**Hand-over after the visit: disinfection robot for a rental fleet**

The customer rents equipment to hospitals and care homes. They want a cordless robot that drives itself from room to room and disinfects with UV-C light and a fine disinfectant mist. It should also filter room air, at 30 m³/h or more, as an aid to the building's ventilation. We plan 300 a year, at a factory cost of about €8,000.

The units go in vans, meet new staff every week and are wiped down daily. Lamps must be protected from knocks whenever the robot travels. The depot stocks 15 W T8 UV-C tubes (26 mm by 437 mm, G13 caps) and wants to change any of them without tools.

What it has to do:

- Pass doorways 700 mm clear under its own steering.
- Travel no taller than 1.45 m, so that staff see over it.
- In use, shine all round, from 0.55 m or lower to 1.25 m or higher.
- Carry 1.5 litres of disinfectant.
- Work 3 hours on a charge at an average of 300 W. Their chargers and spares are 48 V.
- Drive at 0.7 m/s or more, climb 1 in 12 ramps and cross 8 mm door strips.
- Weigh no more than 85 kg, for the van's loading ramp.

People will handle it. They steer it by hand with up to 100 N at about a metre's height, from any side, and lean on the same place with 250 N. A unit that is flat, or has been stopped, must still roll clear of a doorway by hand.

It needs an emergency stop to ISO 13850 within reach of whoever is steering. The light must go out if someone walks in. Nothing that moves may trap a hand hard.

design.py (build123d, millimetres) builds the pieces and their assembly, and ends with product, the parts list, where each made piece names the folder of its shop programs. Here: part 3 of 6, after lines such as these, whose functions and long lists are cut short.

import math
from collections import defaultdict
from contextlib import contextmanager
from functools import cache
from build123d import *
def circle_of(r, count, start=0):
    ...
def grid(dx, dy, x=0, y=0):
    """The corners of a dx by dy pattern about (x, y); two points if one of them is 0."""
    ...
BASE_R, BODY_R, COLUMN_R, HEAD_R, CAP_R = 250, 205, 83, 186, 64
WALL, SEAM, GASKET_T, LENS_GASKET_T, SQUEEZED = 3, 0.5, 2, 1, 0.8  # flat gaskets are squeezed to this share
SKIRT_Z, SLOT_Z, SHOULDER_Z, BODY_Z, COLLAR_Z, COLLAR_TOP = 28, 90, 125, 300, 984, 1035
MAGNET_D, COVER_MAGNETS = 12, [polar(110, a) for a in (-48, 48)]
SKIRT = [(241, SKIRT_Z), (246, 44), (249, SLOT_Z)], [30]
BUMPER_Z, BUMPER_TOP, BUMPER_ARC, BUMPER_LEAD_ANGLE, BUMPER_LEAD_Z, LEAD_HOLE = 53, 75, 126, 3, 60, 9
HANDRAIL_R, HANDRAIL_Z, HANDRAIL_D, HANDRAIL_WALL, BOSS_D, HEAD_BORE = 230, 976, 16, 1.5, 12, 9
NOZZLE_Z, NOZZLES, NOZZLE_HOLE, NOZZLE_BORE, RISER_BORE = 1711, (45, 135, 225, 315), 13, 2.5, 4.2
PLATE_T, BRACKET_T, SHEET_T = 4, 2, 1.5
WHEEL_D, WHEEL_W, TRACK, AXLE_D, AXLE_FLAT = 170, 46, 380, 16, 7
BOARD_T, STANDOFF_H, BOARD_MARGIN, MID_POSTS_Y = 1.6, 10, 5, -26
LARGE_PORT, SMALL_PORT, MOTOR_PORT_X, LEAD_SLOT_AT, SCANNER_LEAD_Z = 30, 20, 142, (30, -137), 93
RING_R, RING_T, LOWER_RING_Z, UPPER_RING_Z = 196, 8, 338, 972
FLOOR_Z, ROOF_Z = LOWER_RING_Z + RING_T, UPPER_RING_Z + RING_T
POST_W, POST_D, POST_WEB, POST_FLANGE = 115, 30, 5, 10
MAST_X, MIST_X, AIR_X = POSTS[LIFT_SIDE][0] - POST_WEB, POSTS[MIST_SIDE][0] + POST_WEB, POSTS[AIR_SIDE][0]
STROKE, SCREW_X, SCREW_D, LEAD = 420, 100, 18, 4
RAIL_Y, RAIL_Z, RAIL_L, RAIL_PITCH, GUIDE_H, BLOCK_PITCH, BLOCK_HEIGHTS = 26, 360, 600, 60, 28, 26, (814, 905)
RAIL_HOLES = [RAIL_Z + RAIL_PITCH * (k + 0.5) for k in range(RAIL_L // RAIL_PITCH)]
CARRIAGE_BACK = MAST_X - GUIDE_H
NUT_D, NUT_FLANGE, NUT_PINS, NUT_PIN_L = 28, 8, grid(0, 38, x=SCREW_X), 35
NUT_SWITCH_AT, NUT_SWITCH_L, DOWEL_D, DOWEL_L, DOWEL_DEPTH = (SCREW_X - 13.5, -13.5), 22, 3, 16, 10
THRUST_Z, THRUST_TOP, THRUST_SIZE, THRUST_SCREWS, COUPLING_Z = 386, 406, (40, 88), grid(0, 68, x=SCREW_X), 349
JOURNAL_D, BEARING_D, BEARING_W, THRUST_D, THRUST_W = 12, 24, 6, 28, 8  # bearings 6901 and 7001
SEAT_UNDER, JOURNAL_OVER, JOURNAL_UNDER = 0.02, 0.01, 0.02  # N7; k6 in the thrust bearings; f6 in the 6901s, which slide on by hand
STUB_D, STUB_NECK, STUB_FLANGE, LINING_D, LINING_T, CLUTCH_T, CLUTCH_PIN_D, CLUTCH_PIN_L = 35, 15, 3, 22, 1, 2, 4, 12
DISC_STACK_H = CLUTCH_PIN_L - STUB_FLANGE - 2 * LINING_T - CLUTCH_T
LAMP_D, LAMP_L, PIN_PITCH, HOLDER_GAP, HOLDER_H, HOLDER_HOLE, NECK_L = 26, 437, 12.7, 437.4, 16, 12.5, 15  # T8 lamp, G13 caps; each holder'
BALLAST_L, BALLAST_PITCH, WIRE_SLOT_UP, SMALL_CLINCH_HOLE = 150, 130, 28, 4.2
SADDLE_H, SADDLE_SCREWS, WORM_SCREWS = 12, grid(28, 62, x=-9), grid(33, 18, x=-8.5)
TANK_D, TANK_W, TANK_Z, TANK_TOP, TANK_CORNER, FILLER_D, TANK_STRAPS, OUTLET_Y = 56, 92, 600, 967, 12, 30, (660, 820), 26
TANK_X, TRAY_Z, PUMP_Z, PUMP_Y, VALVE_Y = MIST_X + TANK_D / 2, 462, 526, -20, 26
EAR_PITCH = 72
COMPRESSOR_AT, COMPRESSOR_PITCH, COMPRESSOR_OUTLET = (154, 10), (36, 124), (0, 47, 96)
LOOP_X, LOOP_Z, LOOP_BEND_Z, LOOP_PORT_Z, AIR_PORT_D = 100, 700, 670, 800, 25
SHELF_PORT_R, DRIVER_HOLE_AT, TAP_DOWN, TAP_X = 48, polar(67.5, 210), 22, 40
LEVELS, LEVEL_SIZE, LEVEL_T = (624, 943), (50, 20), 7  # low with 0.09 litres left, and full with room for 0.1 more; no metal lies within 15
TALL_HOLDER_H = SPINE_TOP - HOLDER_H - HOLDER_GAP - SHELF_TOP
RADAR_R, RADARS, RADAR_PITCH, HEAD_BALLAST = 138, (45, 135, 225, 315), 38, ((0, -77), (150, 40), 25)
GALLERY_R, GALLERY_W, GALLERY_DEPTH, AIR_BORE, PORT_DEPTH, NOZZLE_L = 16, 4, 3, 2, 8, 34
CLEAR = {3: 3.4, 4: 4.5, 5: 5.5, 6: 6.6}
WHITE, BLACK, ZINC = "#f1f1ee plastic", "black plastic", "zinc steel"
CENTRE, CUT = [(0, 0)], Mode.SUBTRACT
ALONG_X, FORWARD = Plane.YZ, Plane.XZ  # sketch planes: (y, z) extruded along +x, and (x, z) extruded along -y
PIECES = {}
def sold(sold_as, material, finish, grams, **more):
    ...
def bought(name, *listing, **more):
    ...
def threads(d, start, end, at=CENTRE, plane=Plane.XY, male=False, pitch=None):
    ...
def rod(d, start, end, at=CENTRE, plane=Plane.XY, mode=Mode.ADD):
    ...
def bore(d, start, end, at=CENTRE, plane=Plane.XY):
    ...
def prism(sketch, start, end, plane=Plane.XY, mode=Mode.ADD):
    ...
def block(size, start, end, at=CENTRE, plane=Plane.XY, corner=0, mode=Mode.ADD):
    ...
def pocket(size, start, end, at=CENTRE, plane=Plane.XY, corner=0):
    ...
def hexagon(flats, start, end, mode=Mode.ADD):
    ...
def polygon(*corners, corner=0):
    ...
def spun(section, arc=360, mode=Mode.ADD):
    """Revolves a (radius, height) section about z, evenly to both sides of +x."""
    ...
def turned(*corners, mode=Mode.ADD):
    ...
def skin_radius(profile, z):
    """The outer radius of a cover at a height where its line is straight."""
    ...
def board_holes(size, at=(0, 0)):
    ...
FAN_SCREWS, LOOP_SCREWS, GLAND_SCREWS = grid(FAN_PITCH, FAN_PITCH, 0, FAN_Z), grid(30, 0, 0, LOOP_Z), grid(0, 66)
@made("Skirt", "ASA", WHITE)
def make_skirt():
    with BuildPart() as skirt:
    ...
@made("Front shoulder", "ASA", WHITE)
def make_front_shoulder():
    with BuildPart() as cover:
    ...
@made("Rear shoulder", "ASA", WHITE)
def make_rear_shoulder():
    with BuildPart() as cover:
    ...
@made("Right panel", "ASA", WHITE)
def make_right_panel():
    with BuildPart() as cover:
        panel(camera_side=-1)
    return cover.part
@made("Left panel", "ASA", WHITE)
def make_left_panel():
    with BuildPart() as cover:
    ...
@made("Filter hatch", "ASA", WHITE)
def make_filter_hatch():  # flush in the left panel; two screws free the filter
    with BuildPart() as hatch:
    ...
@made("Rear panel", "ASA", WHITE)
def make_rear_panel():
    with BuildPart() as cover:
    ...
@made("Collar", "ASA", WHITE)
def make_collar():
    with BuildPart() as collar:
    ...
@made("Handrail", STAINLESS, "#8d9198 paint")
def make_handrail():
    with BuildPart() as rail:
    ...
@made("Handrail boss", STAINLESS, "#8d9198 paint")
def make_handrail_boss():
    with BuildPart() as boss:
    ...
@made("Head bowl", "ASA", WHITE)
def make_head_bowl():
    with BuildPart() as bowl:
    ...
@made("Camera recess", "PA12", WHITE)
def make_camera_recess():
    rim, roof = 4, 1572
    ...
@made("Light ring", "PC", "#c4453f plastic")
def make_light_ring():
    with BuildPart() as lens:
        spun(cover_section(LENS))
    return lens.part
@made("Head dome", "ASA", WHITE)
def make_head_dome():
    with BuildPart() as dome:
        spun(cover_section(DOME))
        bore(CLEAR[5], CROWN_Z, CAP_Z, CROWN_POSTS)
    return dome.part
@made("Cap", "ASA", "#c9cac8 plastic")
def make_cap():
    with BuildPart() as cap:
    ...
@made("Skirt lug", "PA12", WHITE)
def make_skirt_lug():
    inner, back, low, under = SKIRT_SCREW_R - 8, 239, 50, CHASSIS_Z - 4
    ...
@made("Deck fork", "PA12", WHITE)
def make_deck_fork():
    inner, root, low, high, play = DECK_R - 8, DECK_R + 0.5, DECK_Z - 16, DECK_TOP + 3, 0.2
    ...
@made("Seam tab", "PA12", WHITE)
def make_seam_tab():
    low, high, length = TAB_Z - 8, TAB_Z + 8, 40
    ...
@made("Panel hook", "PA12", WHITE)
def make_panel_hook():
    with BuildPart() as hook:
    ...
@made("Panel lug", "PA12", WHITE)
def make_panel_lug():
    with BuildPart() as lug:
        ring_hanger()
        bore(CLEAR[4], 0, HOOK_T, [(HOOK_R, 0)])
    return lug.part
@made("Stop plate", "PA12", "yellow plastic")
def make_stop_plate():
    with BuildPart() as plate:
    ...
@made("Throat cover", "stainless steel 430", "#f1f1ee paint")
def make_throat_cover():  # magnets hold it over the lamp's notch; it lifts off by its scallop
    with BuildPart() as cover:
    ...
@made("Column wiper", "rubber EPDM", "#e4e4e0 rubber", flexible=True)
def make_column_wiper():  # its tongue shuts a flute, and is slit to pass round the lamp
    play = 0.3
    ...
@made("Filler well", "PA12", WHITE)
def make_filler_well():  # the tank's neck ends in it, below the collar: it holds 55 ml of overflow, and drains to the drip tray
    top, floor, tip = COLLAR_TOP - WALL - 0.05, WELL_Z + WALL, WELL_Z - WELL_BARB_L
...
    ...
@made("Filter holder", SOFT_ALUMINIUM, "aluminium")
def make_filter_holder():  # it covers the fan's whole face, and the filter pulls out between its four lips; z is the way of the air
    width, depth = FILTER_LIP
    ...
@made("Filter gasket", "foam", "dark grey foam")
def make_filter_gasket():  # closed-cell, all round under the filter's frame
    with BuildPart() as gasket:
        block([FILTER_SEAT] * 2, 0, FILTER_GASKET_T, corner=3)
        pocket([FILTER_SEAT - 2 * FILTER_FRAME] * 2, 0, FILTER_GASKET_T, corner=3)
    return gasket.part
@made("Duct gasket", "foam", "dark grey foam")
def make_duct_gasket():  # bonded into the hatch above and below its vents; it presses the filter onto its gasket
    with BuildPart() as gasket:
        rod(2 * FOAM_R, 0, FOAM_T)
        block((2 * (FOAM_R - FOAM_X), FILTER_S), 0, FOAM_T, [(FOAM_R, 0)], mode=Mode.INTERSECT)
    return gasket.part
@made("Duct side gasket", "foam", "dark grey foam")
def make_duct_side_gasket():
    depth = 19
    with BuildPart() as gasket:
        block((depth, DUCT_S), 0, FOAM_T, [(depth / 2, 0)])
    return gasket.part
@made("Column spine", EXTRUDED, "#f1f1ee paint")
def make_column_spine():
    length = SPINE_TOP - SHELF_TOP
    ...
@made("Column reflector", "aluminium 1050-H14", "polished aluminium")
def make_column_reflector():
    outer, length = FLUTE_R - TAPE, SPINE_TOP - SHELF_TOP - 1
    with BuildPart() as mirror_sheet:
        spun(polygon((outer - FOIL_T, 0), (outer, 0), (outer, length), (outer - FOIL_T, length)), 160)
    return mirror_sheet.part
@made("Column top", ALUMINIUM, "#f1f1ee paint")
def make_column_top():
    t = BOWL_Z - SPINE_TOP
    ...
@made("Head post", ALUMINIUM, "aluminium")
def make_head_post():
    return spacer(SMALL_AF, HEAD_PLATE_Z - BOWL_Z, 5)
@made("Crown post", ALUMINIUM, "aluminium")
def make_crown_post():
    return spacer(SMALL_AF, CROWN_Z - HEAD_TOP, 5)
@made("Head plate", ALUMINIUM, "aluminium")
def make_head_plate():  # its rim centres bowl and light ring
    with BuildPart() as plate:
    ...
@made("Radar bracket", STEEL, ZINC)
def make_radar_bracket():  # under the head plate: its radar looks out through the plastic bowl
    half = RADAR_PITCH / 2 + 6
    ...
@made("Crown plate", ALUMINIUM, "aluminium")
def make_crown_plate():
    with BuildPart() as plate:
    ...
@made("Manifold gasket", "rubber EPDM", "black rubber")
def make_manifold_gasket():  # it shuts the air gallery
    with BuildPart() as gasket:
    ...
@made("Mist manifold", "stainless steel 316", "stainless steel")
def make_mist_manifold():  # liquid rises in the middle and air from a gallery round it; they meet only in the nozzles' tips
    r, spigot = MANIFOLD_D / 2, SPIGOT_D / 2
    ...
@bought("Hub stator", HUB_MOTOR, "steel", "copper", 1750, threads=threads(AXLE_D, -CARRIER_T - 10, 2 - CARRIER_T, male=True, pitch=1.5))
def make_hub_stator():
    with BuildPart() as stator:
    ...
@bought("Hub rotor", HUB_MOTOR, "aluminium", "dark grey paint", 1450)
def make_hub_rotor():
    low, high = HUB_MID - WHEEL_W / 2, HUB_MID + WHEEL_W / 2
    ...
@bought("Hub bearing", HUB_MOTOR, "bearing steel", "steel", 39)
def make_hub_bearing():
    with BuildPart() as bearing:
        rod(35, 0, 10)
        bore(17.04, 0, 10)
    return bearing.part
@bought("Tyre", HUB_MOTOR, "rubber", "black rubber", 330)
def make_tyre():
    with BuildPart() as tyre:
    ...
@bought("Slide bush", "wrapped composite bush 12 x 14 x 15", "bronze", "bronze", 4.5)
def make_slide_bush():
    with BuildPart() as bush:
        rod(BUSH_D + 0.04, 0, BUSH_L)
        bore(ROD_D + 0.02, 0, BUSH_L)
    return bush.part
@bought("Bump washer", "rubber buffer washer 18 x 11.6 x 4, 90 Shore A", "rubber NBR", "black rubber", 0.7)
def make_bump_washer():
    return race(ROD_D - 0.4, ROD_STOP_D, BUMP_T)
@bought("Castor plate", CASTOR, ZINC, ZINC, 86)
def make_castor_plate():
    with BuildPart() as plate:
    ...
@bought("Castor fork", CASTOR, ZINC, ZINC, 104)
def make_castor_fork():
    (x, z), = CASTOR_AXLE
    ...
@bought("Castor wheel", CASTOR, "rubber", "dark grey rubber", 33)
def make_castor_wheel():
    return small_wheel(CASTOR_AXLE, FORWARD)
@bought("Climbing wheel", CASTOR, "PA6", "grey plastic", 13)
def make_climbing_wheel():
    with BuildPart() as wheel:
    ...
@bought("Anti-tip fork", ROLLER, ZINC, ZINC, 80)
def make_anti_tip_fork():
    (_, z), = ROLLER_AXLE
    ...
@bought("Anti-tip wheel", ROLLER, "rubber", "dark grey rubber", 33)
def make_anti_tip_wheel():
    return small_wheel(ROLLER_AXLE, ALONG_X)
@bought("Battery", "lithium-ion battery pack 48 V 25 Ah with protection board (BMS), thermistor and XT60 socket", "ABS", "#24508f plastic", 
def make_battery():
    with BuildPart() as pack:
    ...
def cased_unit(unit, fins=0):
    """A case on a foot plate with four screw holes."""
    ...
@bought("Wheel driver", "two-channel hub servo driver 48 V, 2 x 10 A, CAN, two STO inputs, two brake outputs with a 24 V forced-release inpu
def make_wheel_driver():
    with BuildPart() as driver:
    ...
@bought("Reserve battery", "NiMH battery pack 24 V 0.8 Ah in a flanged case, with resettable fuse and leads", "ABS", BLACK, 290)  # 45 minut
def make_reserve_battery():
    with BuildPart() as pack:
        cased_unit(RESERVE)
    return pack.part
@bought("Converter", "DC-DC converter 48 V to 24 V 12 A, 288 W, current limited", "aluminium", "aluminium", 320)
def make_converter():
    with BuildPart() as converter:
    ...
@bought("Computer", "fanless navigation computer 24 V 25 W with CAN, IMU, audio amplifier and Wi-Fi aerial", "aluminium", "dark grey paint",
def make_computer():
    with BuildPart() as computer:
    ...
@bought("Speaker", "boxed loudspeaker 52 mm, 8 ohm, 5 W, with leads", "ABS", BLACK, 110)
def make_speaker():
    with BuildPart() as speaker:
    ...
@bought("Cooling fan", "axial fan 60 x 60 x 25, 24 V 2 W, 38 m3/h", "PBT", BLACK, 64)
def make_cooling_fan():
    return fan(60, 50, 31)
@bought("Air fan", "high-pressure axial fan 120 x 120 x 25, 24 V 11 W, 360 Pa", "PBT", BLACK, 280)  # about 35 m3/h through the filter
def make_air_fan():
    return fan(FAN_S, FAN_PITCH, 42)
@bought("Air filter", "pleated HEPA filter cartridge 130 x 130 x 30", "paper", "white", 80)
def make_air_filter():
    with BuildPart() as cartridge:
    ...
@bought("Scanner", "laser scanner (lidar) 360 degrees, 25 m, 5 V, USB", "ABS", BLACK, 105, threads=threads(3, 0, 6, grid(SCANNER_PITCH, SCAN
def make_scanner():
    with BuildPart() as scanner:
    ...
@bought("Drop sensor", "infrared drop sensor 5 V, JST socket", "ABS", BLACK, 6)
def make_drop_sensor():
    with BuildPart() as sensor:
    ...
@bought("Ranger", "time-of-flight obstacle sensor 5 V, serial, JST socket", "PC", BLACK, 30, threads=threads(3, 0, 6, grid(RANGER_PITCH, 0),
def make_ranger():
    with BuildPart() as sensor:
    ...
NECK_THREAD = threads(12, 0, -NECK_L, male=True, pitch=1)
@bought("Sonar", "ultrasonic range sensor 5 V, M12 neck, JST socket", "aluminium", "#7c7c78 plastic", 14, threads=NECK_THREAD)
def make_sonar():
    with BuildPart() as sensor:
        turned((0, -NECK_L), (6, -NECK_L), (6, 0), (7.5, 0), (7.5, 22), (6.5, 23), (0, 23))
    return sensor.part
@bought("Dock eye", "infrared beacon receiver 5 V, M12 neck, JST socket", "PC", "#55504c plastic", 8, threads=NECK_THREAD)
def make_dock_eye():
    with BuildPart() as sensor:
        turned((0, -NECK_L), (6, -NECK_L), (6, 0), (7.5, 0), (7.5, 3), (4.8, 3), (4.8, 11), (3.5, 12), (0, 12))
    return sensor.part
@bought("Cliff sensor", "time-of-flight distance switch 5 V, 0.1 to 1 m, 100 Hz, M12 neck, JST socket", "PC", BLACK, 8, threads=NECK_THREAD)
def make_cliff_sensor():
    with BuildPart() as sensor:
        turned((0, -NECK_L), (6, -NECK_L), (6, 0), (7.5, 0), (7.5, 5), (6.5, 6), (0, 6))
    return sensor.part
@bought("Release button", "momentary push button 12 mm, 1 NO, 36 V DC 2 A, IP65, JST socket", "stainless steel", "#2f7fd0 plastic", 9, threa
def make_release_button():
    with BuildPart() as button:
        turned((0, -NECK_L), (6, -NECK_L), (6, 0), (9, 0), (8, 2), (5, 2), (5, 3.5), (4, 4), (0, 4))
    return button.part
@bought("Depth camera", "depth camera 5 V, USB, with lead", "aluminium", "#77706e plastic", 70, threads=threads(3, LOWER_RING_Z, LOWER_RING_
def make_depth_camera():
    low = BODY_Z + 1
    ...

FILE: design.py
@bought("Bumper", "self-adhesive contact safety edge, EPDM 22 x 5, 545 long, 8k2 end resistor, JST socket", "rubber EPDM", "black rubber", 70)
def make_bumper():
    low, high = skin_radius(SKIRT, BUMPER_Z) + 0.05, skin_radius(SKIRT, BUMPER_TOP) + 0.05
    with BuildPart() as edge:
        spun(polygon((low, BUMPER_Z), (low + 3, BUMPER_Z), (low + 5, BUMPER_Z + 4), (high + 4.5, BUMPER_TOP - 4), (high + 3, BUMPER_TOP), (high, BUMPER_TOP)), BUMPER_ARC)
    return edge.part


@bought("Floor light", "self-adhesive red LED strip 24 V 7 W in silicone, 1.5 m, JST socket", "silicone", "#ff3020 plastic", 60)
def make_floor_light():
    low, high = SKIRT_Z + 0.5, SKIRT_Z + 10
    r0, r1 = (skin_radius(SKIRT, z) - WALL - 0.2 for z in (low, high))
    with BuildPart() as strip:
        turned((r0 - 3, low), (r0, low), (r1, high), (r1 - 3, high))
    return strip.part


@bought("Head light", "self-adhesive side-bending red LED strip 24 V 6 W in silicone, 1.1 m, with leads", "silicone", "#ff3020 plastic", 70)
def make_head_light():
    with BuildPart() as strip:
        turned((170, 0), (176, 0), (176, 10), (170, 10))
    return strip.part


@bought("Main switch", "rocker switch 32 x 25, cut-out 30.2 x 22.2, 60 V DC 25 A, snap-in", "PA6", "red plastic", 14)
def make_main_switch():
    with BuildPart() as switch:
        block((32, 25), 0, 2, corner=1.5)
        prism(polygon((-12, 2), (12, 2), (12, 8), (0, 4), (-12, 3)), -9, 9, FORWARD)
        block((30, 22), -SHEET_T, 0)
        block((25, 22), -20, 0)
        for way in (-1, 1):  # spring wings
            prism(polygon(*[(way * x, z) for x, z in ((12, -16), (13, -16), (15.6, -SHEET_T - 0.1), (14.6, -SHEET_T - 0.1))]), -4, 4, FORWARD)
        block((0.8, 6.3), -29, -20, grid(12, 0))
    return switch.part


GUIDE = "profile rail and two carriages 15, standard, 600 long, 11.4 kN"


def rail_section(play=0):
    w, waist, h = 7.5 + play, 5.5 + play, 15 + play
    side = [(0, w), (-7, w), (-8.7, waist), (-10.2, waist), (-12, w), (-h, w)]
    return polygon(*side, *[(x, -y) for x, y in reversed(side)])


@bought("Lift rail", GUIDE, "bearing steel", "ground steel", 870)
def make_lift_rail():
    holes = [(0, z) for z in RAIL_HOLES]
    with BuildPart() as rail:
        prism(rail_section(), RAIL_Z, RAIL_Z + RAIL_L)
        bore(4.5, -15, 0, holes, ALONG_X)
        bore(7.5, -15, -9.7, holes, ALONG_X)
    return rail.part


@bought("Rail block", GUIDE, "bearing steel", "ground steel", 180, threads=threads(4, -GUIDE_H, 5 - GUIDE_H, grid(BLOCK_PITCH, BLOCK_PITCH), ALONG_X))
def make_rail_block():
    with BuildPart() as runner:
        block((34, 39.4), -GUIDE_H, -4.3, plane=ALONG_X)
        block((33, 61.4), 1 - GUIDE_H, -4.3, plane=ALONG_X)
        prism(rail_section(0.1), -31, 31, mode=CUT)
        bore(4, -GUIDE_H, 5 - GUIDE_H, grid(BLOCK_PITCH, BLOCK_PITCH), ALONG_X)
    return runner.part


LEAD_SCREW = "trapezoidal lead screw Tr18x4 with machined ends and flanged bronze nut"
THRUST_LOW = THRUST_TOP - 2 * THRUST_W


@bought("Lead screw", LEAD_SCREW, "steel C45", "bright steel", 760, threads=threads(JOURNAL_D, THRUST_LOW - 10, THRUST_LOW + 1.5, male=True, pitch=1))
def make_lead_screw():
    with BuildPart() as screw:
        rod(8, COUPLING_Z + 15, THRUST_LOW - 10)
        pocket((4, 8), COUPLING_Z + 15, COUPLING_Z + 29, [(-5, 0)])
        rod(JOURNAL_D, THRUST_LOW - 10, THRUST_LOW + 1.5)
        rod(JOURNAL_D + JOURNAL_OVER, THRUST_LOW + 1.5, THRUST_TOP)
        rod(16, THRUST_TOP, THRUST_TOP + 5)  # shoulder for the inner ring
        rod(SCREW_D, THRUST_TOP + 5, UPPER_RING_Z - 1)
        rod(JOURNAL_D - JOURNAL_UNDER, UPPER_RING_Z - 1, ROOF_Z - 1)  # the floating end
        chamfer(screw.edges().sort_by(Axis.Z)[-1], 0.5)
    return screw.part


@bought("Lead nut", LEAD_SCREW, "bronze", "bronze", 165, threads=threads(6, -NUT_FLANGE, 0, [NUT_SWITCH_AT]))
def make_lead_nut():
    with BuildPart() as nut:
        rod(48, -NUT_FLANGE, 0, [(SCREW_X, 0)])
        block((40, 50), -NUT_FLANGE, 0, [(SCREW_X, 0)], mode=Mode.INTERSECT)
        rod(NUT_D, -22, 10, [(SCREW_X, 0)])
        chamfer(nut.edges().sort_by(Axis.Z)[-1], 1)
        bore(SCREW_D + 0.1, -22, 10, [(SCREW_X, 0)])
        bore(6, -NUT_FLANGE, 0, NUT_PINS + [NUT_SWITCH_AT])
    return nut.part


@bought("Nut switch", "miniature plunger switch M6, 1 NO, 1.5 stroke, gold contacts, with leads", "stainless steel", "stainless steel", 5, threads=threads(6, -NUT_SWITCH_L, -1, male=True))
def make_nut_switch():  # in the nut's flange, held shut by the shelf
    with BuildPart() as switch:
        turned((0, -NUT_SWITCH_L), (3, -NUT_SWITCH_L), (3, -1), (1, -1), (1, 0), (0, 0))
    return switch.part


def shoulder_screw(d, length, thread):
    """Its shoulder seats at z = 0, and its thread is a size smaller."""
    size, head_r = d - 1, d - 0.5
    top = -length - size
    with BuildPart() as screw:
        turned((0, top), (head_r, top), (head_r, -length), (d / 2, -length), (d / 2, 0), (size / 2, 0), (size / 2, thread), (0, thread))
        hexagon(d / 2, top, top + 2, CUT)
    return screw.part


@bought("Nut pin", "shoulder screw 5 x 35, M4, 12.9", "steel", "blackened steel", 8, threads=threads(4, 0, 8, male=True))
def make_nut_pin():
    return shoulder_screw(5, NUT_PIN_L, 8)


@bought("Bearing nut", "bearing lock nut M12x1", "steel", "blackened steel", 7, threads=threads(JOURNAL_D, 0, -8, pitch=1))
def make_bearing_nut():
    with BuildPart() as nut:
        rod(16, -4.5, 0)
        hexagon(17, -8, -4.5)
        bore(JOURNAL_D, -8, 0)
    return nut.part


COUPLING_SCREWS = [(0, 6), (0, 23)]


@bought("Coupling", "flexible shaft coupling 25 x 30, bores 8", "aluminium", "aluminium", 32, threads=threads(4, -12.5, -3.5, COUPLING_SCREWS, ALONG_X))
def make_coupling():
    with BuildPart() as coupling:
        turned((4, 0), (12.5, 0), (12.5, 12), (11, 12), (11, 17), (12.5, 17), (12.5, 30), (4, 30))
        bore(4, -13, 0, COUPLING_SCREWS, ALONG_X)
    return coupling.part


LIFT_MOTOR, LIFT_MOTOR_L = "planetary gear motor 42 mm, 24 V, 420 rpm, 0.8 N m, 14:1, encoder", 122


@bought("Lift motor", LIFT_MOTOR, "steel", "grey zinc steel", 650, threads=threads(4, 0, -8, circle_of(16, 4, 45)))
def make_lift_motor():
    with BuildPart() as motor:
        turned((0, -LIFT_MOTOR_L), (19, -LIFT_MOTOR_L), (19, -108.5), (20.5, -108.5), (20.5, -41.5), (21, -41.5), (21, 0), (12.5, 0), (12.5, 2.5), (4.05, 2.5), (4.05, -8), (0, -8))
        bore(4, -8, 0, circle_of(16, 4, 45))
    return motor.part


@bought("Lift motor shaft", LIFT_MOTOR, "steel C45", "steel", 12)
def make_lift_motor_shaft():
    with BuildPart() as shaft:
        rod(8, -7.9, 22)
        pocket((4, 8), 6, 22, [(-5, 0)])
    return shaft.part


def race(inner, outer, width):
    with BuildPart() as ring:
        rod(outer, 0, width)
        bore(inner, 0, width)
    return ring.part

PIECES.update({"Bearing inner": {"bought": "BEARING 6901"}, "Bearing outer": {"bought": "BEARING 6901"}})
THRUST_BEARING = "angular contact ball bearing 7001, 12 x 28 x 8"


def make_bearing_inner():
    return race(JOURNAL_D, 15.8, BEARING_W)


def make_bearing_outer():
    return race(16.4, BEARING_D, BEARING_W)


@bought("Thrust inner", THRUST_BEARING, "bearing steel", "steel", 7)
def make_thrust_inner():
    return race(JOURNAL_D, 17.1, THRUST_W)


@bought("Thrust outer", THRUST_BEARING, "bearing steel", "steel", 15)
def make_thrust_outer():
    return race(17.3, THRUST_D, THRUST_W)


SWITCH_L, SWITCH_GAP = 35, 1  # half its range, set by its thread
LIFT_SWITCH_X = CARRIAGE_BACK + 5 + SWITCH_GAP


@bought("Clutch lining", "friction washer 22 x 15.2 x 1, organic lining, friction 0.35", "bakelite", "dark brown plastic", 0.4)
def make_clutch_lining():
    with BuildPart() as washer:
        rod(LINING_D, 0, LINING_T)
        bore(STUB_NECK + 0.2, 0, LINING_T)
    return washer.part


@bought("Disc springs", "disc spring stack, 16 of DIN 2093 C8 (8 x 4.2 x 0.2) in series, 7.2 high when free, 35 N at 5, solid at 3.2", "spring steel", "blackened steel", 0.9)
def make_disc_springs():
    return race(CLUTCH_PIN_D + 0.2, 8, DISC_STACK_H)


@bought("Clutch screw", "shoulder screw 4 x 12, M3, 12.9", "steel", "blackened steel", 2.2, threads=threads(3, 0, 5, male=True))
def make_clutch_screw():  # driven home, its shoulder sets the height of the disc springs
    return shoulder_screw(CLUTCH_PIN_D, CLUTCH_PIN_L, 5)


@bought("End switch", "inductive proximity switch M8x1, 24 V NPN, 2 mm, with leads", "brass", "nickel", 12, threads=threads(8, 0, SWITCH_L, male=True, pitch=1))
def make_end_switch():
    with BuildPart() as switch:
        rod(8, 0, SWITCH_L)
    return switch.part


@bought("Buffer", "rubber buffer mount 15 x 15 M4, stud 8 mm and tapped hole", "rubber", "black rubber", 7, threads=threads(4, 0, -8, male=True) + threads(4, 15, 9))
def make_buffer():
    with BuildPart() as buffer:
        turned((0, -8), (2, -8), (2, 0), (7.5, 0), (7.5, 15), (2, 15), (2, 9), (0, 9))
    return buffer.part


LAMP, LAMP_CAP_L = "UV-C lamp T8 15 W, G13, ozone-free quartz", 24


@bought("Lamp tube", LAMP, "glass", "#45e2ff plastic", 62)
def make_lamp_tube():
    half = LAMP_L / 2 - LAMP_CAP_L
    with BuildPart() as tube:
        rod(LAMP_D, -half, half)
        bore(LAMP_D - 2, -half, half)
    return tube.part


@bought("Lamp cap", LAMP, "aluminium", "aluminium", 5)
def make_lamp_cap():
    with BuildPart() as cap:
        rod(LAMP_D, LAMP_L / 2 - LAMP_CAP_L, LAMP_L / 2)
        rod(2.4, LAMP_L / 2, LAMP_L / 2 + 7, grid(0, PIN_PITCH))
    return cap.part


def lamp_holder(height):
    """The pins slide in through the slot, and a quarter turn locks them in the groove."""
    r = PIN_PITCH / 2
    with BuildPart() as holder:
        turned((0, -NECK_L), (6, -NECK_L), (6, 0), (14, 0), (14, height - 1), (13, height), (r + 1.3, height), (r + 1.3, height - 8), (r - 1.3, height - 8), (r - 1.3, height), (0, height))
        pocket((22, 3), height - 8, height, [(5, 0)])
    return holder.part


@bought("Lamp holder", "G13 sprung twist-lock lamp holder, M12 neck, with PTFE leads", "PBT", WHITE, 12, threads=NECK_THREAD)
def make_lamp_holder():
    return lamp_holder(HOLDER_H)


@bought("Tall lamp holder", "G13 sprung twist-lock lamp holder, M12 neck, spring terminals", "PBT", WHITE, 24, threads=NECK_THREAD)
def make_tall_lamp_holder():
    return lamp_holder(TALL_HOLDER_H)


@bought("Neck nut", "thin panel nut M12x1, hexagon 14, 2 thick, brass", "brass", "nickel", 1, threads=threads(12, 0, 2, pitch=1))
def make_neck_nut():
    return nut(12, 14, 2)


@bought("Bay ballast", "electronic ballast 24 V DC for 2 x 15 W UV-C lamps, spring terminals", "aluminium", "aluminium", 130, threads=threads(3, 0, -7, grid(0, BALLAST_PITCH), ALONG_X))
def make_bay_ballast():
    with BuildPart() as ballast:
        block((30, BALLAST_L), -20, 0, plane=ALONG_X, corner=2)
        bore(3, -7, 0, grid(0, BALLAST_PITCH), ALONG_X)
    return ballast.part


@bought("Column ballast", "electronic ballast 24 V DC for 3 x 15 W UV-C lamps, supply leads and spring terminals", "aluminium", "aluminium", 190)
def make_column_ballast():
    with BuildPart() as ballast:
        cased_unit(HEAD_BALLAST, fins=4)
    return ballast.part


@bought("Presence radar", "24 GHz presence radar 5 V, 6 m, 120 degrees, JST socket", "ABS", BLACK, 12)
def make_presence_radar():
    with BuildPart() as radar:
        block((10, RADAR_PITCH + 8), 0, 2, corner=4)
        block((10, 30), 0, 23, corner=2)
        bore(CLEAR[3], 0, 2, grid(0, RADAR_PITCH))
    return radar.part


@bought("Head camera", "person-detecting camera module 5 V, serial, with leads", "ABS", BLACK, 20, threads=threads(3, 0, -6, grid(22, 0), FORWARD))
def make_head_camera():
    with BuildPart() as camera:
        block((30, 26), -14, 0, plane=FORWARD, corner=2)
        rod(14, 0, 8, plane=FORWARD)
        bore(3, -6, 0, grid(22, 0), FORWARD)
    return camera.part


def wall_unit(width):
    """The ear plate of a unit that is screwed to a post."""
    block((width, EAR_PITCH + 10), 0, 3, plane=ALONG_X, corner=4)
    bore(CLEAR[4], 0, 3, grid(0, EAR_PITCH), ALONG_X)


@bought("Dosing pump", "peristaltic pump 24 V 5 W, 25 ml/min, 3 bar, PP head, push-in outlet", "PP", "#3a6fb0 plastic", 150)
def make_dosing_pump():
    with BuildPart() as pump:
        wall_unit(24)
        rod(30, 3, 50, plane=ALONG_X)
        rod(42, 50, 74, plane=ALONG_X)
        rod(4, 0, 28, [(66, 8)])
        block((8, 8), 0, 31, [(66, -OUTLET_Y - PUMP_Y)])
        rod(4, 56, 66, [(-OUTLET_Y - PUMP_Y, 27)], ALONG_X)  # inlet elbow
    return pump.part


@bought("Drain valve", "solenoid valve 24 V 4 W, normally closed, PP body, inlet for hose 4, outlet M8", "PP", BLACK, 80, threads=threads(8, TAP_X, TAP_X - 8, [(0, -TAP_DOWN)], ALONG_X))
def make_drain_valve():
    with BuildPart() as valve:
        wall_unit(20)
        block((24, 30), 3, 40, plane=ALONG_X, corner=3)
        rod(26, 40, 70, plane=ALONG_X)
        rod(5, 0, 26, [(TANK_X - MIST_X, 0)])
        block((16, 16), 18, TAP_X, [(0, -TAP_DOWN)], ALONG_X, corner=2)
        bore(8, TAP_X - 8, TAP_X, [(0, -TAP_DOWN)], ALONG_X)
    return valve.part


@bought("Drain coupling", "self-closing quick-coupling plug, long stem, M8 with seal, PP", "PP", "white plastic", 8, threads=threads(8, 0, -7, male=True))
def make_drain_coupling():  # it stands out of the rear panel, and takes the hose of a waste canister
    tip = BODY_R + 14 - MIST_X - TAP_X
    with BuildPart() as coupling:
        turned((0, -7), (4, -7), (4, 0), (5, 0), (5, tip - 12), (3.2, tip - 12), (3.2, tip - 10), (4, tip - 10), (4, tip - 1), (3, tip), (0, tip))
        hexagon(12, 0, 6)
        bore(4, -7, tip - 2)
    return coupling.part


@bought("Compressor", "oil-free brushless piston compressor 24 V 150 W, soft start, 20 l/min at 2 bar (34 l/min free), 2 bar relief valve, push-in outlet", "aluminium", "grey paint", 1700)
def make_compressor():  # the four nozzles take 18 l/min at 2 bar: 39 W of compression
    x, y, z = COMPRESSOR_OUTLET
    with BuildPart() as compressor:
        block([s + 12 for s in COMPRESSOR_PITCH], 0, 3, corner=6)
        bore(CLEAR[4], 0, 3, grid(*COMPRESSOR_PITCH))
        rod(60, -12, 56, [(0, 32)], FORWARD)  # motor
        block((62, 44), 3, 62, [(0, 34)], corner=6)  # crankcase
        rod(36, 62, 78, [(0, 34)])
        for fin in (65, 69, 73):
            block((48, 44), fin, fin + 2, [(0, 34)], corner=6)
        block((48, 44), 77, 88, [(0, 34)], corner=6)  # valve head
        rod(10, 88, z, [(x, y)])
    return compressor.part


@bought("Tank barb", "spin-weld hose barb, HDPE, hose 4", "HDPE", "#dfe3e0 plastic", 1)
def make_tank_barb():
    with BuildPart() as barb:
        turned((1.2, -14), (2, -14), (2.5, -3), (7, -3), (7, 0), (4, 0), (4, 3), (1.2, 3))
    return barb.part


@bought("Tray drain", "bulkhead drain fitting M12x1 with seal, hose 6", "PP", BLACK, 3, threads=threads(12, 0, -10, male=True, pitch=1))
def make_tray_drain():
    with BuildPart() as drain:
        turned((2, -22), (3, -22), (3, -10), (6, -10), (6, 0), (9, 0), (8, 1.5), (2, 1.5))
    return drain.part


@bought("Filler plug", "vented filler plug 24, silicone", "silicone", "#2f7fd0 rubber", 12)
def make_filler_plug():
    r = FILLER_D / 2 - WALL
    with BuildPart() as plug:
        turned((0.5, -14), (r - 1, -14), (r + 0.3, -11), (r + 0.3, 0), (18, 0), (18, 4), (16, 6), (0.5, 6))
    return plug.part


@bought("Level sensor", "flat capacitive level switch 24 V for plastic walls to 5 mm, JST socket", "ABS", BLACK, 8)
def make_level_sensor():
    with BuildPart() as sensor:
        block(LEVEL_SIZE, 0, LEVEL_T, plane=ALONG_X, corner=3)
    return sensor.part


@bought("Mist nozzle", "two-fluid dry fog nozzle 316L, M8, hexagon 12, coaxial feeds with PTFE seals, 0.4 mm orifice, 4.5 l/min at 2 bar", "stainless steel 316", "stainless steel", 20,
        threads=threads(8, 0, -7, male=True))
def make_mist_nozzle():  # it blows along its axis, so it needs no clocking
    chamber = NOZZLE_L - 5
    with BuildPart() as nozzle:
        rod(NOZZLE_BORE - 0.02, -18, 0)  # the liquid's tube
        rod(8, -7, 0)
        hexagon(12, 0, 8)
        rod(10, 0, NOZZLE_L)
        chamfer(nozzle.edges().sort_by(Axis.Z)[-1], 1)
        bore(1.2, -18, chamber)
        bore(1.2, -7, chamber, grid(5, 0))  # air
        bore(6.4, chamber, NOZZLE_L - 1)
        bore(0.4, chamber, NOZZLE_L)
    return nozzle.part


@bought("Nozzle grommet", "silicone sleeve grommet, 10 mm tube in a 13 mm hole", "silicone", "grey rubber", 0.6)
def make_nozzle_grommet():
    inner, outer = 4.85, NOZZLE_HOLE / 2 + 0.2  # its wall is squeezed by a fifth
    with BuildPart() as grommet:
        turned((inner, -9), (outer - 0.7, -9), (outer, -8), (outer, 0), (7.5, 0), (7.5, 0.8), (inner, 0.8))
    return grommet.part


FITTING_L = 19


def push_in_fitting(flats):
    with BuildPart() as fitting:
        rod(6, -5, 0)
        hexagon(flats, 0, 4)
        rod(flats - 0.2, 4, FITTING_L)
        bore(3, -5, FITTING_L)
    return fitting.part


@bought("Air fitting", "push-in fitting M6 with non-return valve, 6 mm tube, straight, stainless", "stainless steel 316", "stainless steel", 11, threads=threads(6, 0, -5, male=True))
def make_air_fitting():
    return push_in_fitting(12)


@bought("Liquid fitting", "push-in fitting M6, 4 mm tube, straight, stainless", "stainless steel 316", "stainless steel", 8, threads=threads(6, 0, -5, male=True))
def make_liquid_fitting():
    return push_in_fitting(10)


MOUNT_H, LOOP_BORE = 4.5, 10


@bought("Tie mount", "self-adhesive cable tie mount 19 x 19", "PA6", "white plastic", 0.9)
def make_tie_mount():
    with BuildPart() as mount:
        block((19, 19), 0, 1.5, corner=2)
        block((9, 7), 0, MOUNT_H)
        pocket((5, 7), 1.5, 3.2)
    return mount.part


def edge_bush(d):
    r = d / 2 + 0.25  # over its ribs
    with BuildPart() as bush:
        turned((r - 1.75, -RING_T), (r - 0.8, -RING_T), (r, 1 - RING_T), (r, 0), (r + 1.75, 0), (r + 1.75, 1.5), (r - 0.75, 1.5), (r - 1.75, 0.5))
    return bush.part


@bought("Rail plug", "flush rubber plug for a 9 mm hole", "rubber EPDM", "#8d9198 rubber", 0.5)
def make_rail_plug():
    r = HEAD_BORE / 2 + 0.25
    with BuildPart() as plug:
        turned((0, -7), (r - 0.8, -7), (r, -6), (r, -1), (r / 2, 0), (0, 0))
    return plug.part


@bought("Large bush", "ribbed rubber cable bush for a 30 mm hole, push-in", "rubber EPDM", "black rubber", 1.6)
def make_large_bush():
    return edge_bush(LARGE_PORT)


@bought("Small bush", "ribbed rubber cable bush for a 20 mm hole, push-in", "rubber EPDM", "black rubber", 1.1)
def make_small_bush():
    return edge_bush(SMALL_PORT)


@bought("Loop clamp", "stand-off cable clamp for a 10 mm bundle", "PA6", BLACK, 15)
def make_loop_clamp():
    with BuildPart() as bracket:
        block((42, 24), AIR_X - POST_WEB - 4, AIR_X - POST_WEB, plane=ALONG_X, corner=3)
        block((20, 24), LOOP_X - 9, AIR_X - POST_WEB, plane=ALONG_X)
        bore(LOOP_BORE, -12, 12, [(LOOP_X, 0)])
        bore(CLEAR[4], LOOP_X, AIR_X, [(y, 0) for y, _ in LOOP_SCREWS], ALONG_X)
    return bracket.part


@bought("Loop gland", "flanged cable gland for a 10 mm bundle", "PA6", BLACK, 15)
def make_loop_gland():
    with BuildPart() as bracket:
        block((20, 78), -4, 0, corner=4)
        block((20, 20), -24, 0)
        bore(LOOP_BORE, -24, 0)
        bore(CLEAR[4], -4, 0, GLAND_SCREWS)
    return bracket.part


# ================================================================ Standard fasteners
def nut(size, flats, height):
    with BuildPart() as body:
        hexagon(flats, 0, height)
        bore(size, 0, height)
    return body.part


PIECES.update({"Axle nut": {"bought": "ISO4035 M16x1.5"}, "Switch nut": {"bought": "ISO4035 M8x1"}, "Wave washer": {"bought": "DIN137 M5"},
               "Dowel": {"bought": f"ISO2338 {DOWEL_D}x{DOWEL_L}"}, "Cover magnet": {"bought": f"MAGNET {MAGNET_D}x{WALL}"}})
WAVE_T = 0.5


def make_dowel():
    with BuildPart() as pin:
        rod(DOWEL_D, 0, DOWEL_L)
        chamfer(pin.edges().filter_by(GeomType.CIRCLE), 0.3)
    return pin.part


def make_cover_magnet():
    with BuildPart() as magnet:
        rod(MAGNET_D, 0, WALL)
    return magnet.part


@bought("Thumb screw", "knurled thumb screw DIN 464 M4x6", "steel", ZINC, 7, threads=threads(4, 0, -6, male=True))
def make_thumb_screw():
    with BuildPart() as screw:
        turned((0, -6), (1.6, -6), (2, -5.6), (2, 0), (4, 0), (4, 6), (8, 6), (8, 9.5), (0, 9.5))
    return screw.part


def make_axle_nut():
    return nut(AXLE_D, 24, 8)


def make_switch_nut():
    return nut(8, 13, 4)


@bought("Small clinch nut", "self-clinching nut M3, hardened for stainless sheet", "stainless steel", "stainless steel", 0.3, threads=threads(3, 1.5, -0.9))
def make_small_clinch_nut():
    with BuildPart() as body:
        rod(SMALL_CLINCH_HOLE, -0.9, 0)
        rod(6.3, 0, 1.5)
        bore(3, -0.9, 1.5)
    return body.part


def make_wave_washer():
    return race(5.3, 10, WAVE_T)


SCREW_STANDARDS = {"Cap": "ISO4762", "Button": "ISO7380", "Sunk": "ISO10642", "Set": "ISO4026"}


def make_screw(kind, size, length):
    r, tip = size / 2, 0.1 * size
    cap_r, button_r, button_h = {3: 2.75, 4: 3.5, 5: 4.25, 6: 5}.get(size), min(0.95 * size, 5.25), 0.55 * size
    head = {"Cap": [(r, 0), (cap_r, 0), (cap_r, size - tip), ((cap_r or 0) - tip, size)],
            "Button": [(r, 0), (button_r, 0), (button_r, 0.15 * button_h), (0.85 * button_r, 0.55 * button_h), (0.45 * button_r, button_h)],
            "Sunk": [(r, -0.62 * size), (1.12 * size, 0)], "Set": [(r, 0)]}[kind]
    top = head[-1][1]
    with BuildPart() as screw:
        turned((0, -length), (r - tip, -length), (r, tip - length), *head, (0, top))
        hexagon({"Cap": 0.8, "Set": 0.5}.get(kind, 0.62) * size, top - 0.4 * size, top, CUT)
    return screw.part


# ================================================================ Catalogue units
WORM_BOX_L = 46  # gearbox length
WORM_BOX_W = 32  # gearbox width
WORM_BOX_H = 25  # gearbox height
WORM_END = 14.5  # from the shaft to the gearbox's far end
WORM_MOTOR = 24.4  # motor diameter
WORM_MOTOR_L = 31  # motor length
WORM_SHAFT = 6  # output shaft's diameter
WORM_OUT = 14  # shaft beyond the mounting face
WORM_FLAT = 5.5  # shaft across its flat
WORM_FLAT_L = 11  # length of the flat
WORM_BACK = 0  # shaft beyond the other side (0 = one shaft end)
WORM_BOSS = 10  # diameter of the bush round the shaft
WORM_BOSS_H = 0.8  # height of that bush
WORM_HX = 33  # fixing holes, along the gearbox
WORM_HY = 18  # fixing holes, across
WORM_SCREW = 3  # fixing thread, metric coarse
WORM_DEEP = 5  # depth of the thread

def make_worm_gearbox():
    mid = WORM_END - WORM_BOX_L / 2
    with BuildPart() as gearbox:
        with Locations((mid, 0, -WORM_BOX_H / 2)):
            Box(WORM_BOX_L, WORM_BOX_W, WORM_BOX_H)
        fillet(gearbox.edges().filter_by(Axis.Z), 3)
        with BuildSketch(Plane.XY.offset(-2)):
            with Locations((mid, 0)):
                RectangleRounded(WORM_BOX_L, WORM_BOX_W, 3)
                RectangleRounded(WORM_BOX_L - 0.8, WORM_BOX_W - 0.8, 2.6, mode=Mode.SUBTRACT)
        extrude(amount=-0.4, mode=Mode.SUBTRACT)  # the joint under the cover plate
        with Locations((0, 0, WORM_BOSS_H / 2)):
            Cylinder(WORM_BOSS / 2, WORM_BOSS_H)
        with Locations((0, 0, -WORM_BOX_H / 2)):
            Cylinder(WORM_SHAFT / 2 + 0.05, 2 * WORM_BOX_H, mode=Mode.SUBTRACT)
        with Locations(*[(mid + x * WORM_HX / 2, y * WORM_HY / 2, -WORM_DEEP / 2) for x in (-1, 1) for y in (-1, 1)]):
            Cylinder(WORM_SCREW / 2, WORM_DEEP, mode=Mode.SUBTRACT)
    return gearbox.part


def make_worm_motor():
    back = WORM_END - WORM_BOX_L - WORM_MOTOR_L
    with BuildPart() as motor:
        with Locations(Location((back + WORM_MOTOR_L / 2, 0, -WORM_BOX_H / 2), (0, 90, 0))):
            Cylinder(WORM_MOTOR / 2, WORM_MOTOR_L)
        fillet(motor.faces().sort_by(Axis.X)[0].edges(), 1.5)
        with Locations(Location((back - 1.2, 0, -WORM_BOX_H / 2), (0, 90, 0))):
            Cylinder(WORM_MOTOR * 0.2, 2.4)  # the rear bearing
    return motor.part


def make_worm_tags():
    back = WORM_END - WORM_BOX_L - WORM_MOTOR_L
    with BuildPart() as tags:
        with Locations((back - 4, WORM_MOTOR * 0.33, -WORM_BOX_H / 2), (back - 4, -WORM_MOTOR * 0.33, -WORM_BOX_H / 2)):
            Box(8, 0.5, 2.8)
            Cylinder(0.6, 3, rotation=(90, 0, 0), mode=Mode.SUBTRACT)
    return tags.part


def make_worm_shaft():
    with BuildPart() as shaft:
        with Locations((0, 0, (WORM_OUT - WORM_BOX_H - WORM_BACK) / 2)):
            Cylinder(WORM_SHAFT / 2, WORM_OUT + WORM_BOX_H + WORM_BACK)
        chamfer(shaft.edges().filter_by(GeomType.CIRCLE), 0.4)
        with Locations((WORM_FLAT, 0, WORM_OUT - WORM_FLAT_L / 2)):
            Box(WORM_SHAFT, WORM_SHAFT, WORM_FLAT_L, mode=Mode.SUBTRACT)
        if WORM_BACK:
            with Locations((WORM_FLAT, 0, WORM_FLAT_L / 2 - WORM_BOX_H - WORM_BACK)):
                Box(WORM_SHAFT, WORM_SHAFT, WORM_FLAT_L, mode=Mode.SUBTRACT)
    return shaft.part


STOP_BUTTON_D = 22  # threaded body in the hole
STOP_BUTTON_COLLAR = 29.5  # collar diameter
STOP_BUTTON_COLLAR_H = 11  # collar height
STOP_BUTTON_HEAD = 40  # mushroom head diameter
STOP_BUTTON_HEAD_H = 19  # head height
STOP_BUTTON_RISE = 39  # head's top above the panel, without a key
STOP_BUTTON_TRAVEL = 5  # travel to the latch
STOP_BUTTON_KEY_D = 0  # lock barrel in the head, 0 for twist release
STOP_BUTTON_PANEL = 2  # panel thickness that it is drawn for
STOP_BUTTON_MAX_PANEL = 5  # thickest panel
STOP_BUTTON_NUT = 29  # fixing ring diameter
STOP_BUTTON_NUT_H = 6  # fixing ring height
STOP_BUTTON_DEEP = 47  # depth behind the panel's front, without solder tabs
STOP_BUTTON_BLOCK_W = 10  # width of one contact block
STOP_BUTTON_BLOCK_L = 38  # length of the contact blocks
STOP_BUTTON_BLOCKS = 2  # contact blocks side by side
STOP_BUTTON_SCREW = 5.5  # head of a terminal screw, turned from behind (0: solder tabs)
STOP_BUTTON_TERM_W = 0  # solder tab's width (0: screw terminals)
STOP_BUTTON_TERM_T = 0  # solder tab's thickness
STOP_BUTTON_TERM_L = 0  # solder tab's length


def make_stop_button_body():
    with BuildPart() as body:
        Cylinder(STOP_BUTTON_COLLAR / 2, STOP_BUTTON_COLLAR_H, align=(Align.CENTER, Align.CENTER, Align.MIN))
        fillet(body.edges().group_by(Axis.Z)[-1], 1.2)
        Cylinder(STOP_BUTTON_D / 2, STOP_BUTTON_MAX_PANEL + STOP_BUTTON_NUT_H + 2, rotation=(180, 0, 0), align=(Align.CENTER, Align.CENTER, Align.MIN))
        with Locations((0, 0, STOP_BUTTON_COLLAR_H)):
            Cylinder(0.41 * STOP_BUTTON_D + 0.15, 2 * STOP_BUTTON_TRAVEL + 2, mode=Mode.SUBTRACT)  # the head's stem slides here
    return body.part


def make_stop_button_head():
    with BuildPart() as head:
        with Locations((0, 0, STOP_BUTTON_RISE - STOP_BUTTON_HEAD_H / 2)):
            Cylinder(STOP_BUTTON_HEAD / 2, STOP_BUTTON_HEAD_H)
        fillet(head.edges().group_by(Axis.Z)[-1], 0.5 * STOP_BUTTON_HEAD_H)
        fillet(head.edges().group_by(Axis.Z)[0], 1.5)
        with Locations((0, 0, STOP_BUTTON_COLLAR_H - 0.8)):
            Cylinder(0.41 * STOP_BUTTON_D, STOP_BUTTON_RISE - STOP_BUTTON_COLLAR_H - 2, align=(Align.CENTER, Align.CENTER, Align.MIN))
        if STOP_BUTTON_KEY_D:
            with Locations((0, 0, STOP_BUTTON_RISE - 1)):
                Cylinder(STOP_BUTTON_KEY_D / 2, 5, align=(Align.CENTER, Align.CENTER, Align.MIN))
            with Locations((0, 0, STOP_BUTTON_RISE + 4)):
                Box(2, 0.55 * STOP_BUTTON_KEY_D, 6, mode=Mode.SUBTRACT)  # keyway
        else:
            with BuildSketch(Plane.XY.offset(STOP_BUTTON_RISE)):  # arrows that show the way to turn
                for a in (0, 120, 240):
                    SlotArc(CenterArc((0, 0), 0.19 * STOP_BUTTON_HEAD, a, 60), 0.035 * STOP_BUTTON_HEAD)
                    with Locations(Location((0.19 * STOP_BUTTON_HEAD * math.cos(math.radians(a)), 0.19 * STOP_BUTTON_HEAD * math.sin(math.radians(a)), 0), (0, 0, a + 30))):
                        RegularPolygon(0.07 * STOP_BUTTON_HEAD, 3)
            extrude(amount=-0.7, mode=Mode.SUBTRACT)
    return head.part


def make_stop_button_nut():
    with BuildPart() as nut:
        with Locations((0, 0, -STOP_BUTTON_PANEL - STOP_BUTTON_NUT_H / 2)):
            Cylinder(STOP_BUTTON_NUT / 2, STOP_BUTTON_NUT_H)
            with PolarLocations(STOP_BUTTON_NUT / 2, 12):
                Cylinder(0.05 * STOP_BUTTON_NUT, STOP_BUTTON_NUT_H, mode=Mode.SUBTRACT)
            Cylinder(STOP_BUTTON_D / 2, STOP_BUTTON_NUT_H, mode=Mode.SUBTRACT)
    return nut.part


def make_stop_button_contacts():
    top = -STOP_BUTTON_MAX_PANEL - STOP_BUTTON_NUT_H - 2
    with BuildPart() as contacts:
        with Locations((0, 0, top - 3)):
            Box(STOP_BUTTON_COLLAR, STOP_BUTTON_COLLAR, 6)  # coupling on the body's end
        fillet(contacts.edges().filter_by(Axis.Z), 2)
        with Locations((0, 0, (top - 6 - STOP_BUTTON_DEEP) / 2)):
            with GridLocations(STOP_BUTTON_BLOCK_W, 0, STOP_BUTTON_BLOCKS, 1):
                Box(STOP_BUTTON_BLOCK_W - 0.3, STOP_BUTTON_BLOCK_L, STOP_BUTTON_DEEP + top - 6)
        if STOP_BUTTON_SCREW:
            with GridLocations(STOP_BUTTON_BLOCK_W, STOP_BUTTON_BLOCK_L, STOP_BUTTON_BLOCKS, 2):
                with Locations((0, 0, 8 - STOP_BUTTON_DEEP)):
                    Box(4.5, 12, 4.5, mode=Mode.SUBTRACT)  # the wire goes in at the block's end
            with GridLocations(STOP_BUTTON_BLOCK_W, STOP_BUTTON_BLOCK_L - 10, STOP_BUTTON_BLOCKS, 2):
                with Locations((0, 0, -STOP_BUTTON_DEEP)):
                    Cylinder(STOP_BUTTON_SCREW / 2 + 0.5, 6, mode=Mode.SUBTRACT)
                with Locations((0, 0, 2.2 - STOP_BUTTON_DEEP)):
                    Cylinder(STOP_BUTTON_SCREW / 2, 2.4)  # terminal screw, sunk
                with Locations((0, 0, 1 - STOP_BUTTON_DEEP)):
                    Box(STOP_BUTTON_SCREW, 1, 1.6, mode=Mode.SUBTRACT)
        else:
            with Locations((0, 0, -STOP_BUTTON_DEEP - STOP_BUTTON_TERM_L / 2)):
                with GridLocations(STOP_BUTTON_BLOCK_W, STOP_BUTTON_BLOCK_L - 1.6 * STOP_BUTTON_TERM_W, STOP_BUTTON_BLOCKS, 2):
                    Box(STOP_BUTTON_TERM_W, STOP_BUTTON_TERM_T, STOP_BUTTON_TERM_L)
    return contacts.part


BRASS_M = 3  # both threads, major diameter
BRASS_PITCH = 0.5  # thread pitch
BRASS_L = 10  # length of the hexagon, the height that it gives
BRASS_STUD = 6  # stud length
BRASS_AF = 5.5  # width across flats
BRASS_DEPTH = 6  # female thread depth


def make_brass_standoff():
    up, down = (Align.CENTER, Align.CENTER, Align.MIN), (Align.CENTER, Align.CENTER, Align.MAX)
    with BuildPart() as standoff:
        Cylinder(0.59 * BRASS_AF, BRASS_L, align=up)
        chamfer(standoff.edges().filter_by(GeomType.CIRCLE), 0.08 * BRASS_AF)  # turned ends, which cut the hexagon's corners
        with BuildSketch():
            RegularPolygon(BRASS_AF / 2, 6, major_radius=False, rotation=30)
        extrude(amount=BRASS_L, mode=Mode.INTERSECT)
        with Locations((0, 0, BRASS_L)):
            Cylinder(BRASS_M / 2, BRASS_DEPTH, align=down, mode=Mode.SUBTRACT)  # female thread, at its major diameter
        Cylinder(BRASS_M / 2 - 0.65 * BRASS_PITCH, 1.5 * BRASS_PITCH, align=down)  # undercut
        with Locations((0, 0, -1.5 * BRASS_PITCH)):
            Cylinder(BRASS_M / 2, BRASS_STUD - 1.5 * BRASS_PITCH, align=down)  # stud
        chamfer(standoff.edges().group_by(Axis.Z)[0], 0.6 * BRASS_PITCH)
    return standoff.part


WORM_DRIVE, STOP_BUTTON = "worm gear motor 24 V 10 rpm, 1 N m, 46 x 32, shaft 6 mm", "emergency stop button 22 mm, 40 mm head, twist release, 2 NC"
PIECES.update({
    "Worm gearbox": sold(WORM_DRIVE, "zinc alloy", "zinc alloy", 95, threads=threads(3, 0, -5, WORM_SCREWS)),
    "Worm motor": sold(WORM_DRIVE, "nickel steel", "nickel", 52),
    "Worm tags": sold(WORM_DRIVE, "brass", "brass", 0.22),
    "Worm shaft": sold(WORM_DRIVE, "steel", "steel", 8.6),
    "Stop button body": sold(STOP_BUTTON, "pa6", BLACK, 14, threads=threads(22, -13, -0.5, male=True, pitch=1.5)),
    "Stop button head": sold(STOP_BUTTON, "pa6", "red plastic", 14),
    "Stop button nut": sold(STOP_BUTTON, "pa6", "grey plastic", 4, threads=threads(22, -8, -2, pitch=1.5)),
    "Stop button contacts": sold(STOP_BUTTON, "pa6", "grey plastic", 28),
    "Brass standoff": sold("male-female hexagon standoff M3 x 10 + 6, 5.5 across flats, brass", "brass", "brass", 2.2,
                           threads=threads(3, -0.75, -6, male=True) + threads(3, STANDOFF_H, 4))})


# ================================================================ Board sockets
def each(names, *pattern):
    return [net.format(name) for name in names for net in pattern]


CAN = ["CANH", "CANL", "GND"]
LOOP_NETS = ["GND", "LOGIC", "CANH", "CANL", "COLUMN", "COLUMN_N"]

SENSE = ["GND", "LOGIC", "DRIVE_ON", "STOP_SENSE", "DRIVE_SENSE", "BATT_SENSE", "DOCK_SENSE"]
# J1, J2 and so on of each board: plug, place, turn and the nets of its pins
SOCKETS = {
    "Power board": {
        "battery": ("XT60", (-34, 34), 0, ["GND", "BATT"]),
        "switch": ("XT30", (11, 34), 0, ["FUSED", "+48V"]),
        "dock": ("XT30", (44, 34), 0, ["GND", "DOCK"]),
        "driver": ("XT30", (-7, -34), 0, ["GND", "DRIVE"]),
        "converter": ("XT30", (45, -34), 0, ["GND", "CONV"]),
        "stop": ("XH", (-61, 20), 90, ["LOGIC", "STOP1_BACK", "STOP2_BACK", "RESERVE", "RELEASE"]),
        "sense": ("XH", (62, 0), 90, SENSE),
        "safety": ("XH", (-30, -36), 0, ["GND", "STOP1_BACK", "STOP2_BACK", "RELEASE"]),
        "reserve": ("XH", (-61, -20), 90, ["GND", "RESERVE"])},
    "Base board": {
        "supply": ("XT30", (-22, -37), 0, ["GND", "+24V"]),
        "tower": ("XT30", (-41, -17.5), 90, ["GND", "TOWER"]),
        "sense": ("XH", (-43, 2.5), 90, SENSE),
        "tower bus": ("XH", (-43, 22), 90, CAN),
        "computer": ("XH", (-4, -38), 0, ["GND", "PC", *CAN]),
        "driver bus": ("PH", (12, -38), 0, CAN),
        "fan": ("XH", (26, -38), 0, ["LOGIC", "FAN_N"]),
        "floor": ("PH", (44, -18), 90, ["LOGIC", "FLOOR_N", "BUMP1", "GND", *each((1, 2), "+5V", "DROP{}", "GND"), "+5V", "RANGE_TX", "RANGE_RX", "GND"]),
        "sonars": ("PH", (44, 17), 90, each(("SONAR1", "SONAR2", "SONAR3", "SONAR4", "BEACON"), "+5V", "{}", "GND")),
        "rear": ("PH", (-25, 38), 0, [*each((3, 4), "+5V", "DROP{}", "GND"), "BUMP2", "GND"]),
        "rear sonars": ("PH", (2, 38), 0, each(("SONAR5", "SONAR6", "BEACON2"), "+5V", "{}", "GND"))},
    "Tower board": {
        "supply": ("XT30", (-26, -91), 0, ["GND", "TOWER"]),
        "bus": ("XH", (-10, -92), 0, CAN),
        "lamps": ("VH", (18, -90), 0, ["UV", "UV_N"] * 3),
        "fan": ("PH", (-41, -54), 90, ["AIR", "AIR_N"]),
        "mist": ("XH", (40, -50), 90, [*each(("PUMP", "VALVE"), "MIST", "{}_N"), *each(("LEVEL", "FULL"), "LOGIC", "{}", "GND")]),
        "compressor": ("VH", (39, -73), 90, ["COMP", "COMP_N"]),
        "lift": ("XH", (40, 4), 90, ["LIFT_A", "LIFT_B", "+5V", "ENC_A", "ENC_B", "GND", *each(("UP", "DOWN"), "LOGIC", "LIFT_{}", "GND")]),
        "head": ("XH", (-41, 36), 90, [*LOOP_NETS, "LIFT_SINK", "LIFT_IN2"]),
        "stop": ("XH", (40, 50), 90, ["LOGIC", "STOP2_BACK", "STOP2_BACK"]),
        **{f"bay {k}": ("XH", (28 * (k - 2), 80), 0, each([f"BAY{k}"], "{}_A", "{}_B", "LOGIC", "{}_OPEN", "GND", "LOGIC", "{}_SHUT", "GND")) for k in (1, 2, 3)}},
    "Head board": {
        "loop": ("XH", (-22, -23), 180, LOOP_NETS),
        "ballast": ("XH", (-42, -10), 90, ["COLUMN", "COLUMN_N"]),
        "camera": ("PH", (22, -23), 0, ["+5V", "CAM_TX", "CAM_RX", "GND"]),
        "light": ("PH", (44, 10), 90, ["LOGIC", "RING_N"]),
        "radars": ("PH", (0, 23), 0, each((1, 2, 3, 4), "+5V", "RADAR{}", "GND"))}}


# ================================================================ Assembly: every copy's place, body, joins and step
# Screws in metal are set with medium thread locker, and fluid threads with PTFE sealant
UP, DOWN, OUT, IN, AHEAD, ASTERN = (0, 0, 1), (0, 0, -1), (1, 0, 0), (-1, 0, 0), (0, -1, 0), (0, 1, 0)
FLIP = Rot(180, 0, 0)
PLACES, BODIES, JOINS, JOINTS, DRIVES, SPRINGS, STOPS, ORDER = defaultdict(list), defaultdict(list, chassis=[]), [], [], [], [], [], []
now = {"frame": Location(), "body": "chassis", "steps": ORDER}


@contextmanager
def working(**change):
    """Goes on in another frame, on another body, or on another list of steps."""
    before = dict(now)
    now.update(change)
    yield
    now.update(before)


def facing(angle, r=0):
    return working(frame=Rot(0, 0, angle) * Pos(r, 0, 0))


def point(*p):
    return [round(v, 3) for v in (now["frame"] * Pos(*p)).position]


def direction(way):
    return [round(v, 6) for v in (now["frame"] * Pos(*way)).position - now["frame"].position]


def pointing(p, way):
    return Plane(p, z_dir=way).location


def copy(piece, place=Location(), body=None):
    PLACES[piece].append(now["frame"] * place)
    name = f"{piece}-{len(PLACES[piece])}"
    BODIES[body or now["body"]].append(name)
    return name


def nearest(piece, p):
    return f"{piece}-{1 + min(range(len(PLACES[piece])), key=lambda k: (PLACES[piece][k].position - Vector(point(*p))).length)}"


def step(names, way=UP, travel=60, side=None, **more):
    """The copies come along way, and before that by the moves in side."""
    moves = {"path": [direction(m) for m in (Vector(way) * travel, *side)]} if side else {"from": direction(way), "travel": travel}
    now["steps"].append({"put": names, **moves, **more})


def put(piece, *places, way=UP, travel=60, side=None, join=None):
    """Puts copies of a piece in one step, and gives the first one's name. join: (copy, kind)."""
    names = [copy(piece, place) for place in places or [Location()]]
    step(names, way, travel, side)
    JOINS.extend([name, *join] for name in names if join)
    return names[0]


@contextmanager
def group(name, way=UP, travel=200, **more):
    """What is put here is built aside, and then comes as one."""
    steps = []
    with working(steps=steps):
        yield
    now["steps"].append({"group": name, "steps": steps})
    step(["@" + name], way, travel, **more)


def level(points, w, plane=Plane.XY):
    return [tuple(plane.from_local_coords((u, v, w))) for u, v in points]


def stand(points, z):
    return [Pos(x, y, z) for x, y in points]


def screws(kind, size, length, points, way=UP, side=None):
    piece = f"{kind} screw M{size}x{length}"
    PIECES[piece] = {"bought": f"{SCREW_STANDARDS[kind]} M{size}x{length}"}
    return put(piece, *[pointing(p, way) for p in points], way=way, travel=length + 2, side=side)


def necked(piece, place, wall, side=None):
    """A holder or sensor with a threaded neck, and its nut behind the wall."""
    way = Plane(place).z_dir
    name = put(piece, place, way=tuple(way), travel=NECK_L + 2)
    put("Neck nut", place * Pos(0, 0, -wall) * FLIP, way=tuple(-way), travel=NECK_L + 2, side=side)
    return name


def bearing(kind, place, body, housing, way):
    inner, outer = copy(kind + " inner", place, body), copy(kind + " outer", place)
    step([inner, outer], way, 25)
    JOINS.append([outer, housing, "press"])
    return inner


def joint(name, kind, on, at, axis, **more):
    JOINTS.append({"name": name, "type": kind, "on": on, "moves": name, "at": point(*at), "axis": direction(axis), **more})


def mount_board(piece, size, place):
    way = tuple(Plane(place).z_dir)
    put("Brass standoff", *[place * p for p in stand(board_holes(size), 0)], way=way, travel=10)
    put(piece, place * Pos(0, 0, STANDOFF_H), way=way)
    screws("Button", 3, 6, level(board_holes(size), STANDOFF_H + BOARD_T, Plane(place)), way)


def bushes(plate, ports, z):
    for piece, d in (("Large bush", LARGE_PORT), ("Small bush", SMALL_PORT)):
        put(piece, *stand(ports[d], z), travel=12, join=(plate, "press"))


def end_switch(tip, way, seat):
    put("End switch", pointing(tip, way), way=way, travel=SWITCH_L)
    put("Switch nut", pointing(tip, way) * Pos(0, 0, seat), way=way, travel=SWITCH_L)


def lamp(x, y, z, travel=80, **more):
    parts = [copy("Lamp tube", Pos(x, y, z)), copy("Lamp cap", Pos(x, y, z)), copy("Lamp cap", Pos(x, y, z) * FLIP)]
    step(parts, OUT, travel, turn={"at": point(x, y, z), "axis": list(UP), "angle": 90}, **more)
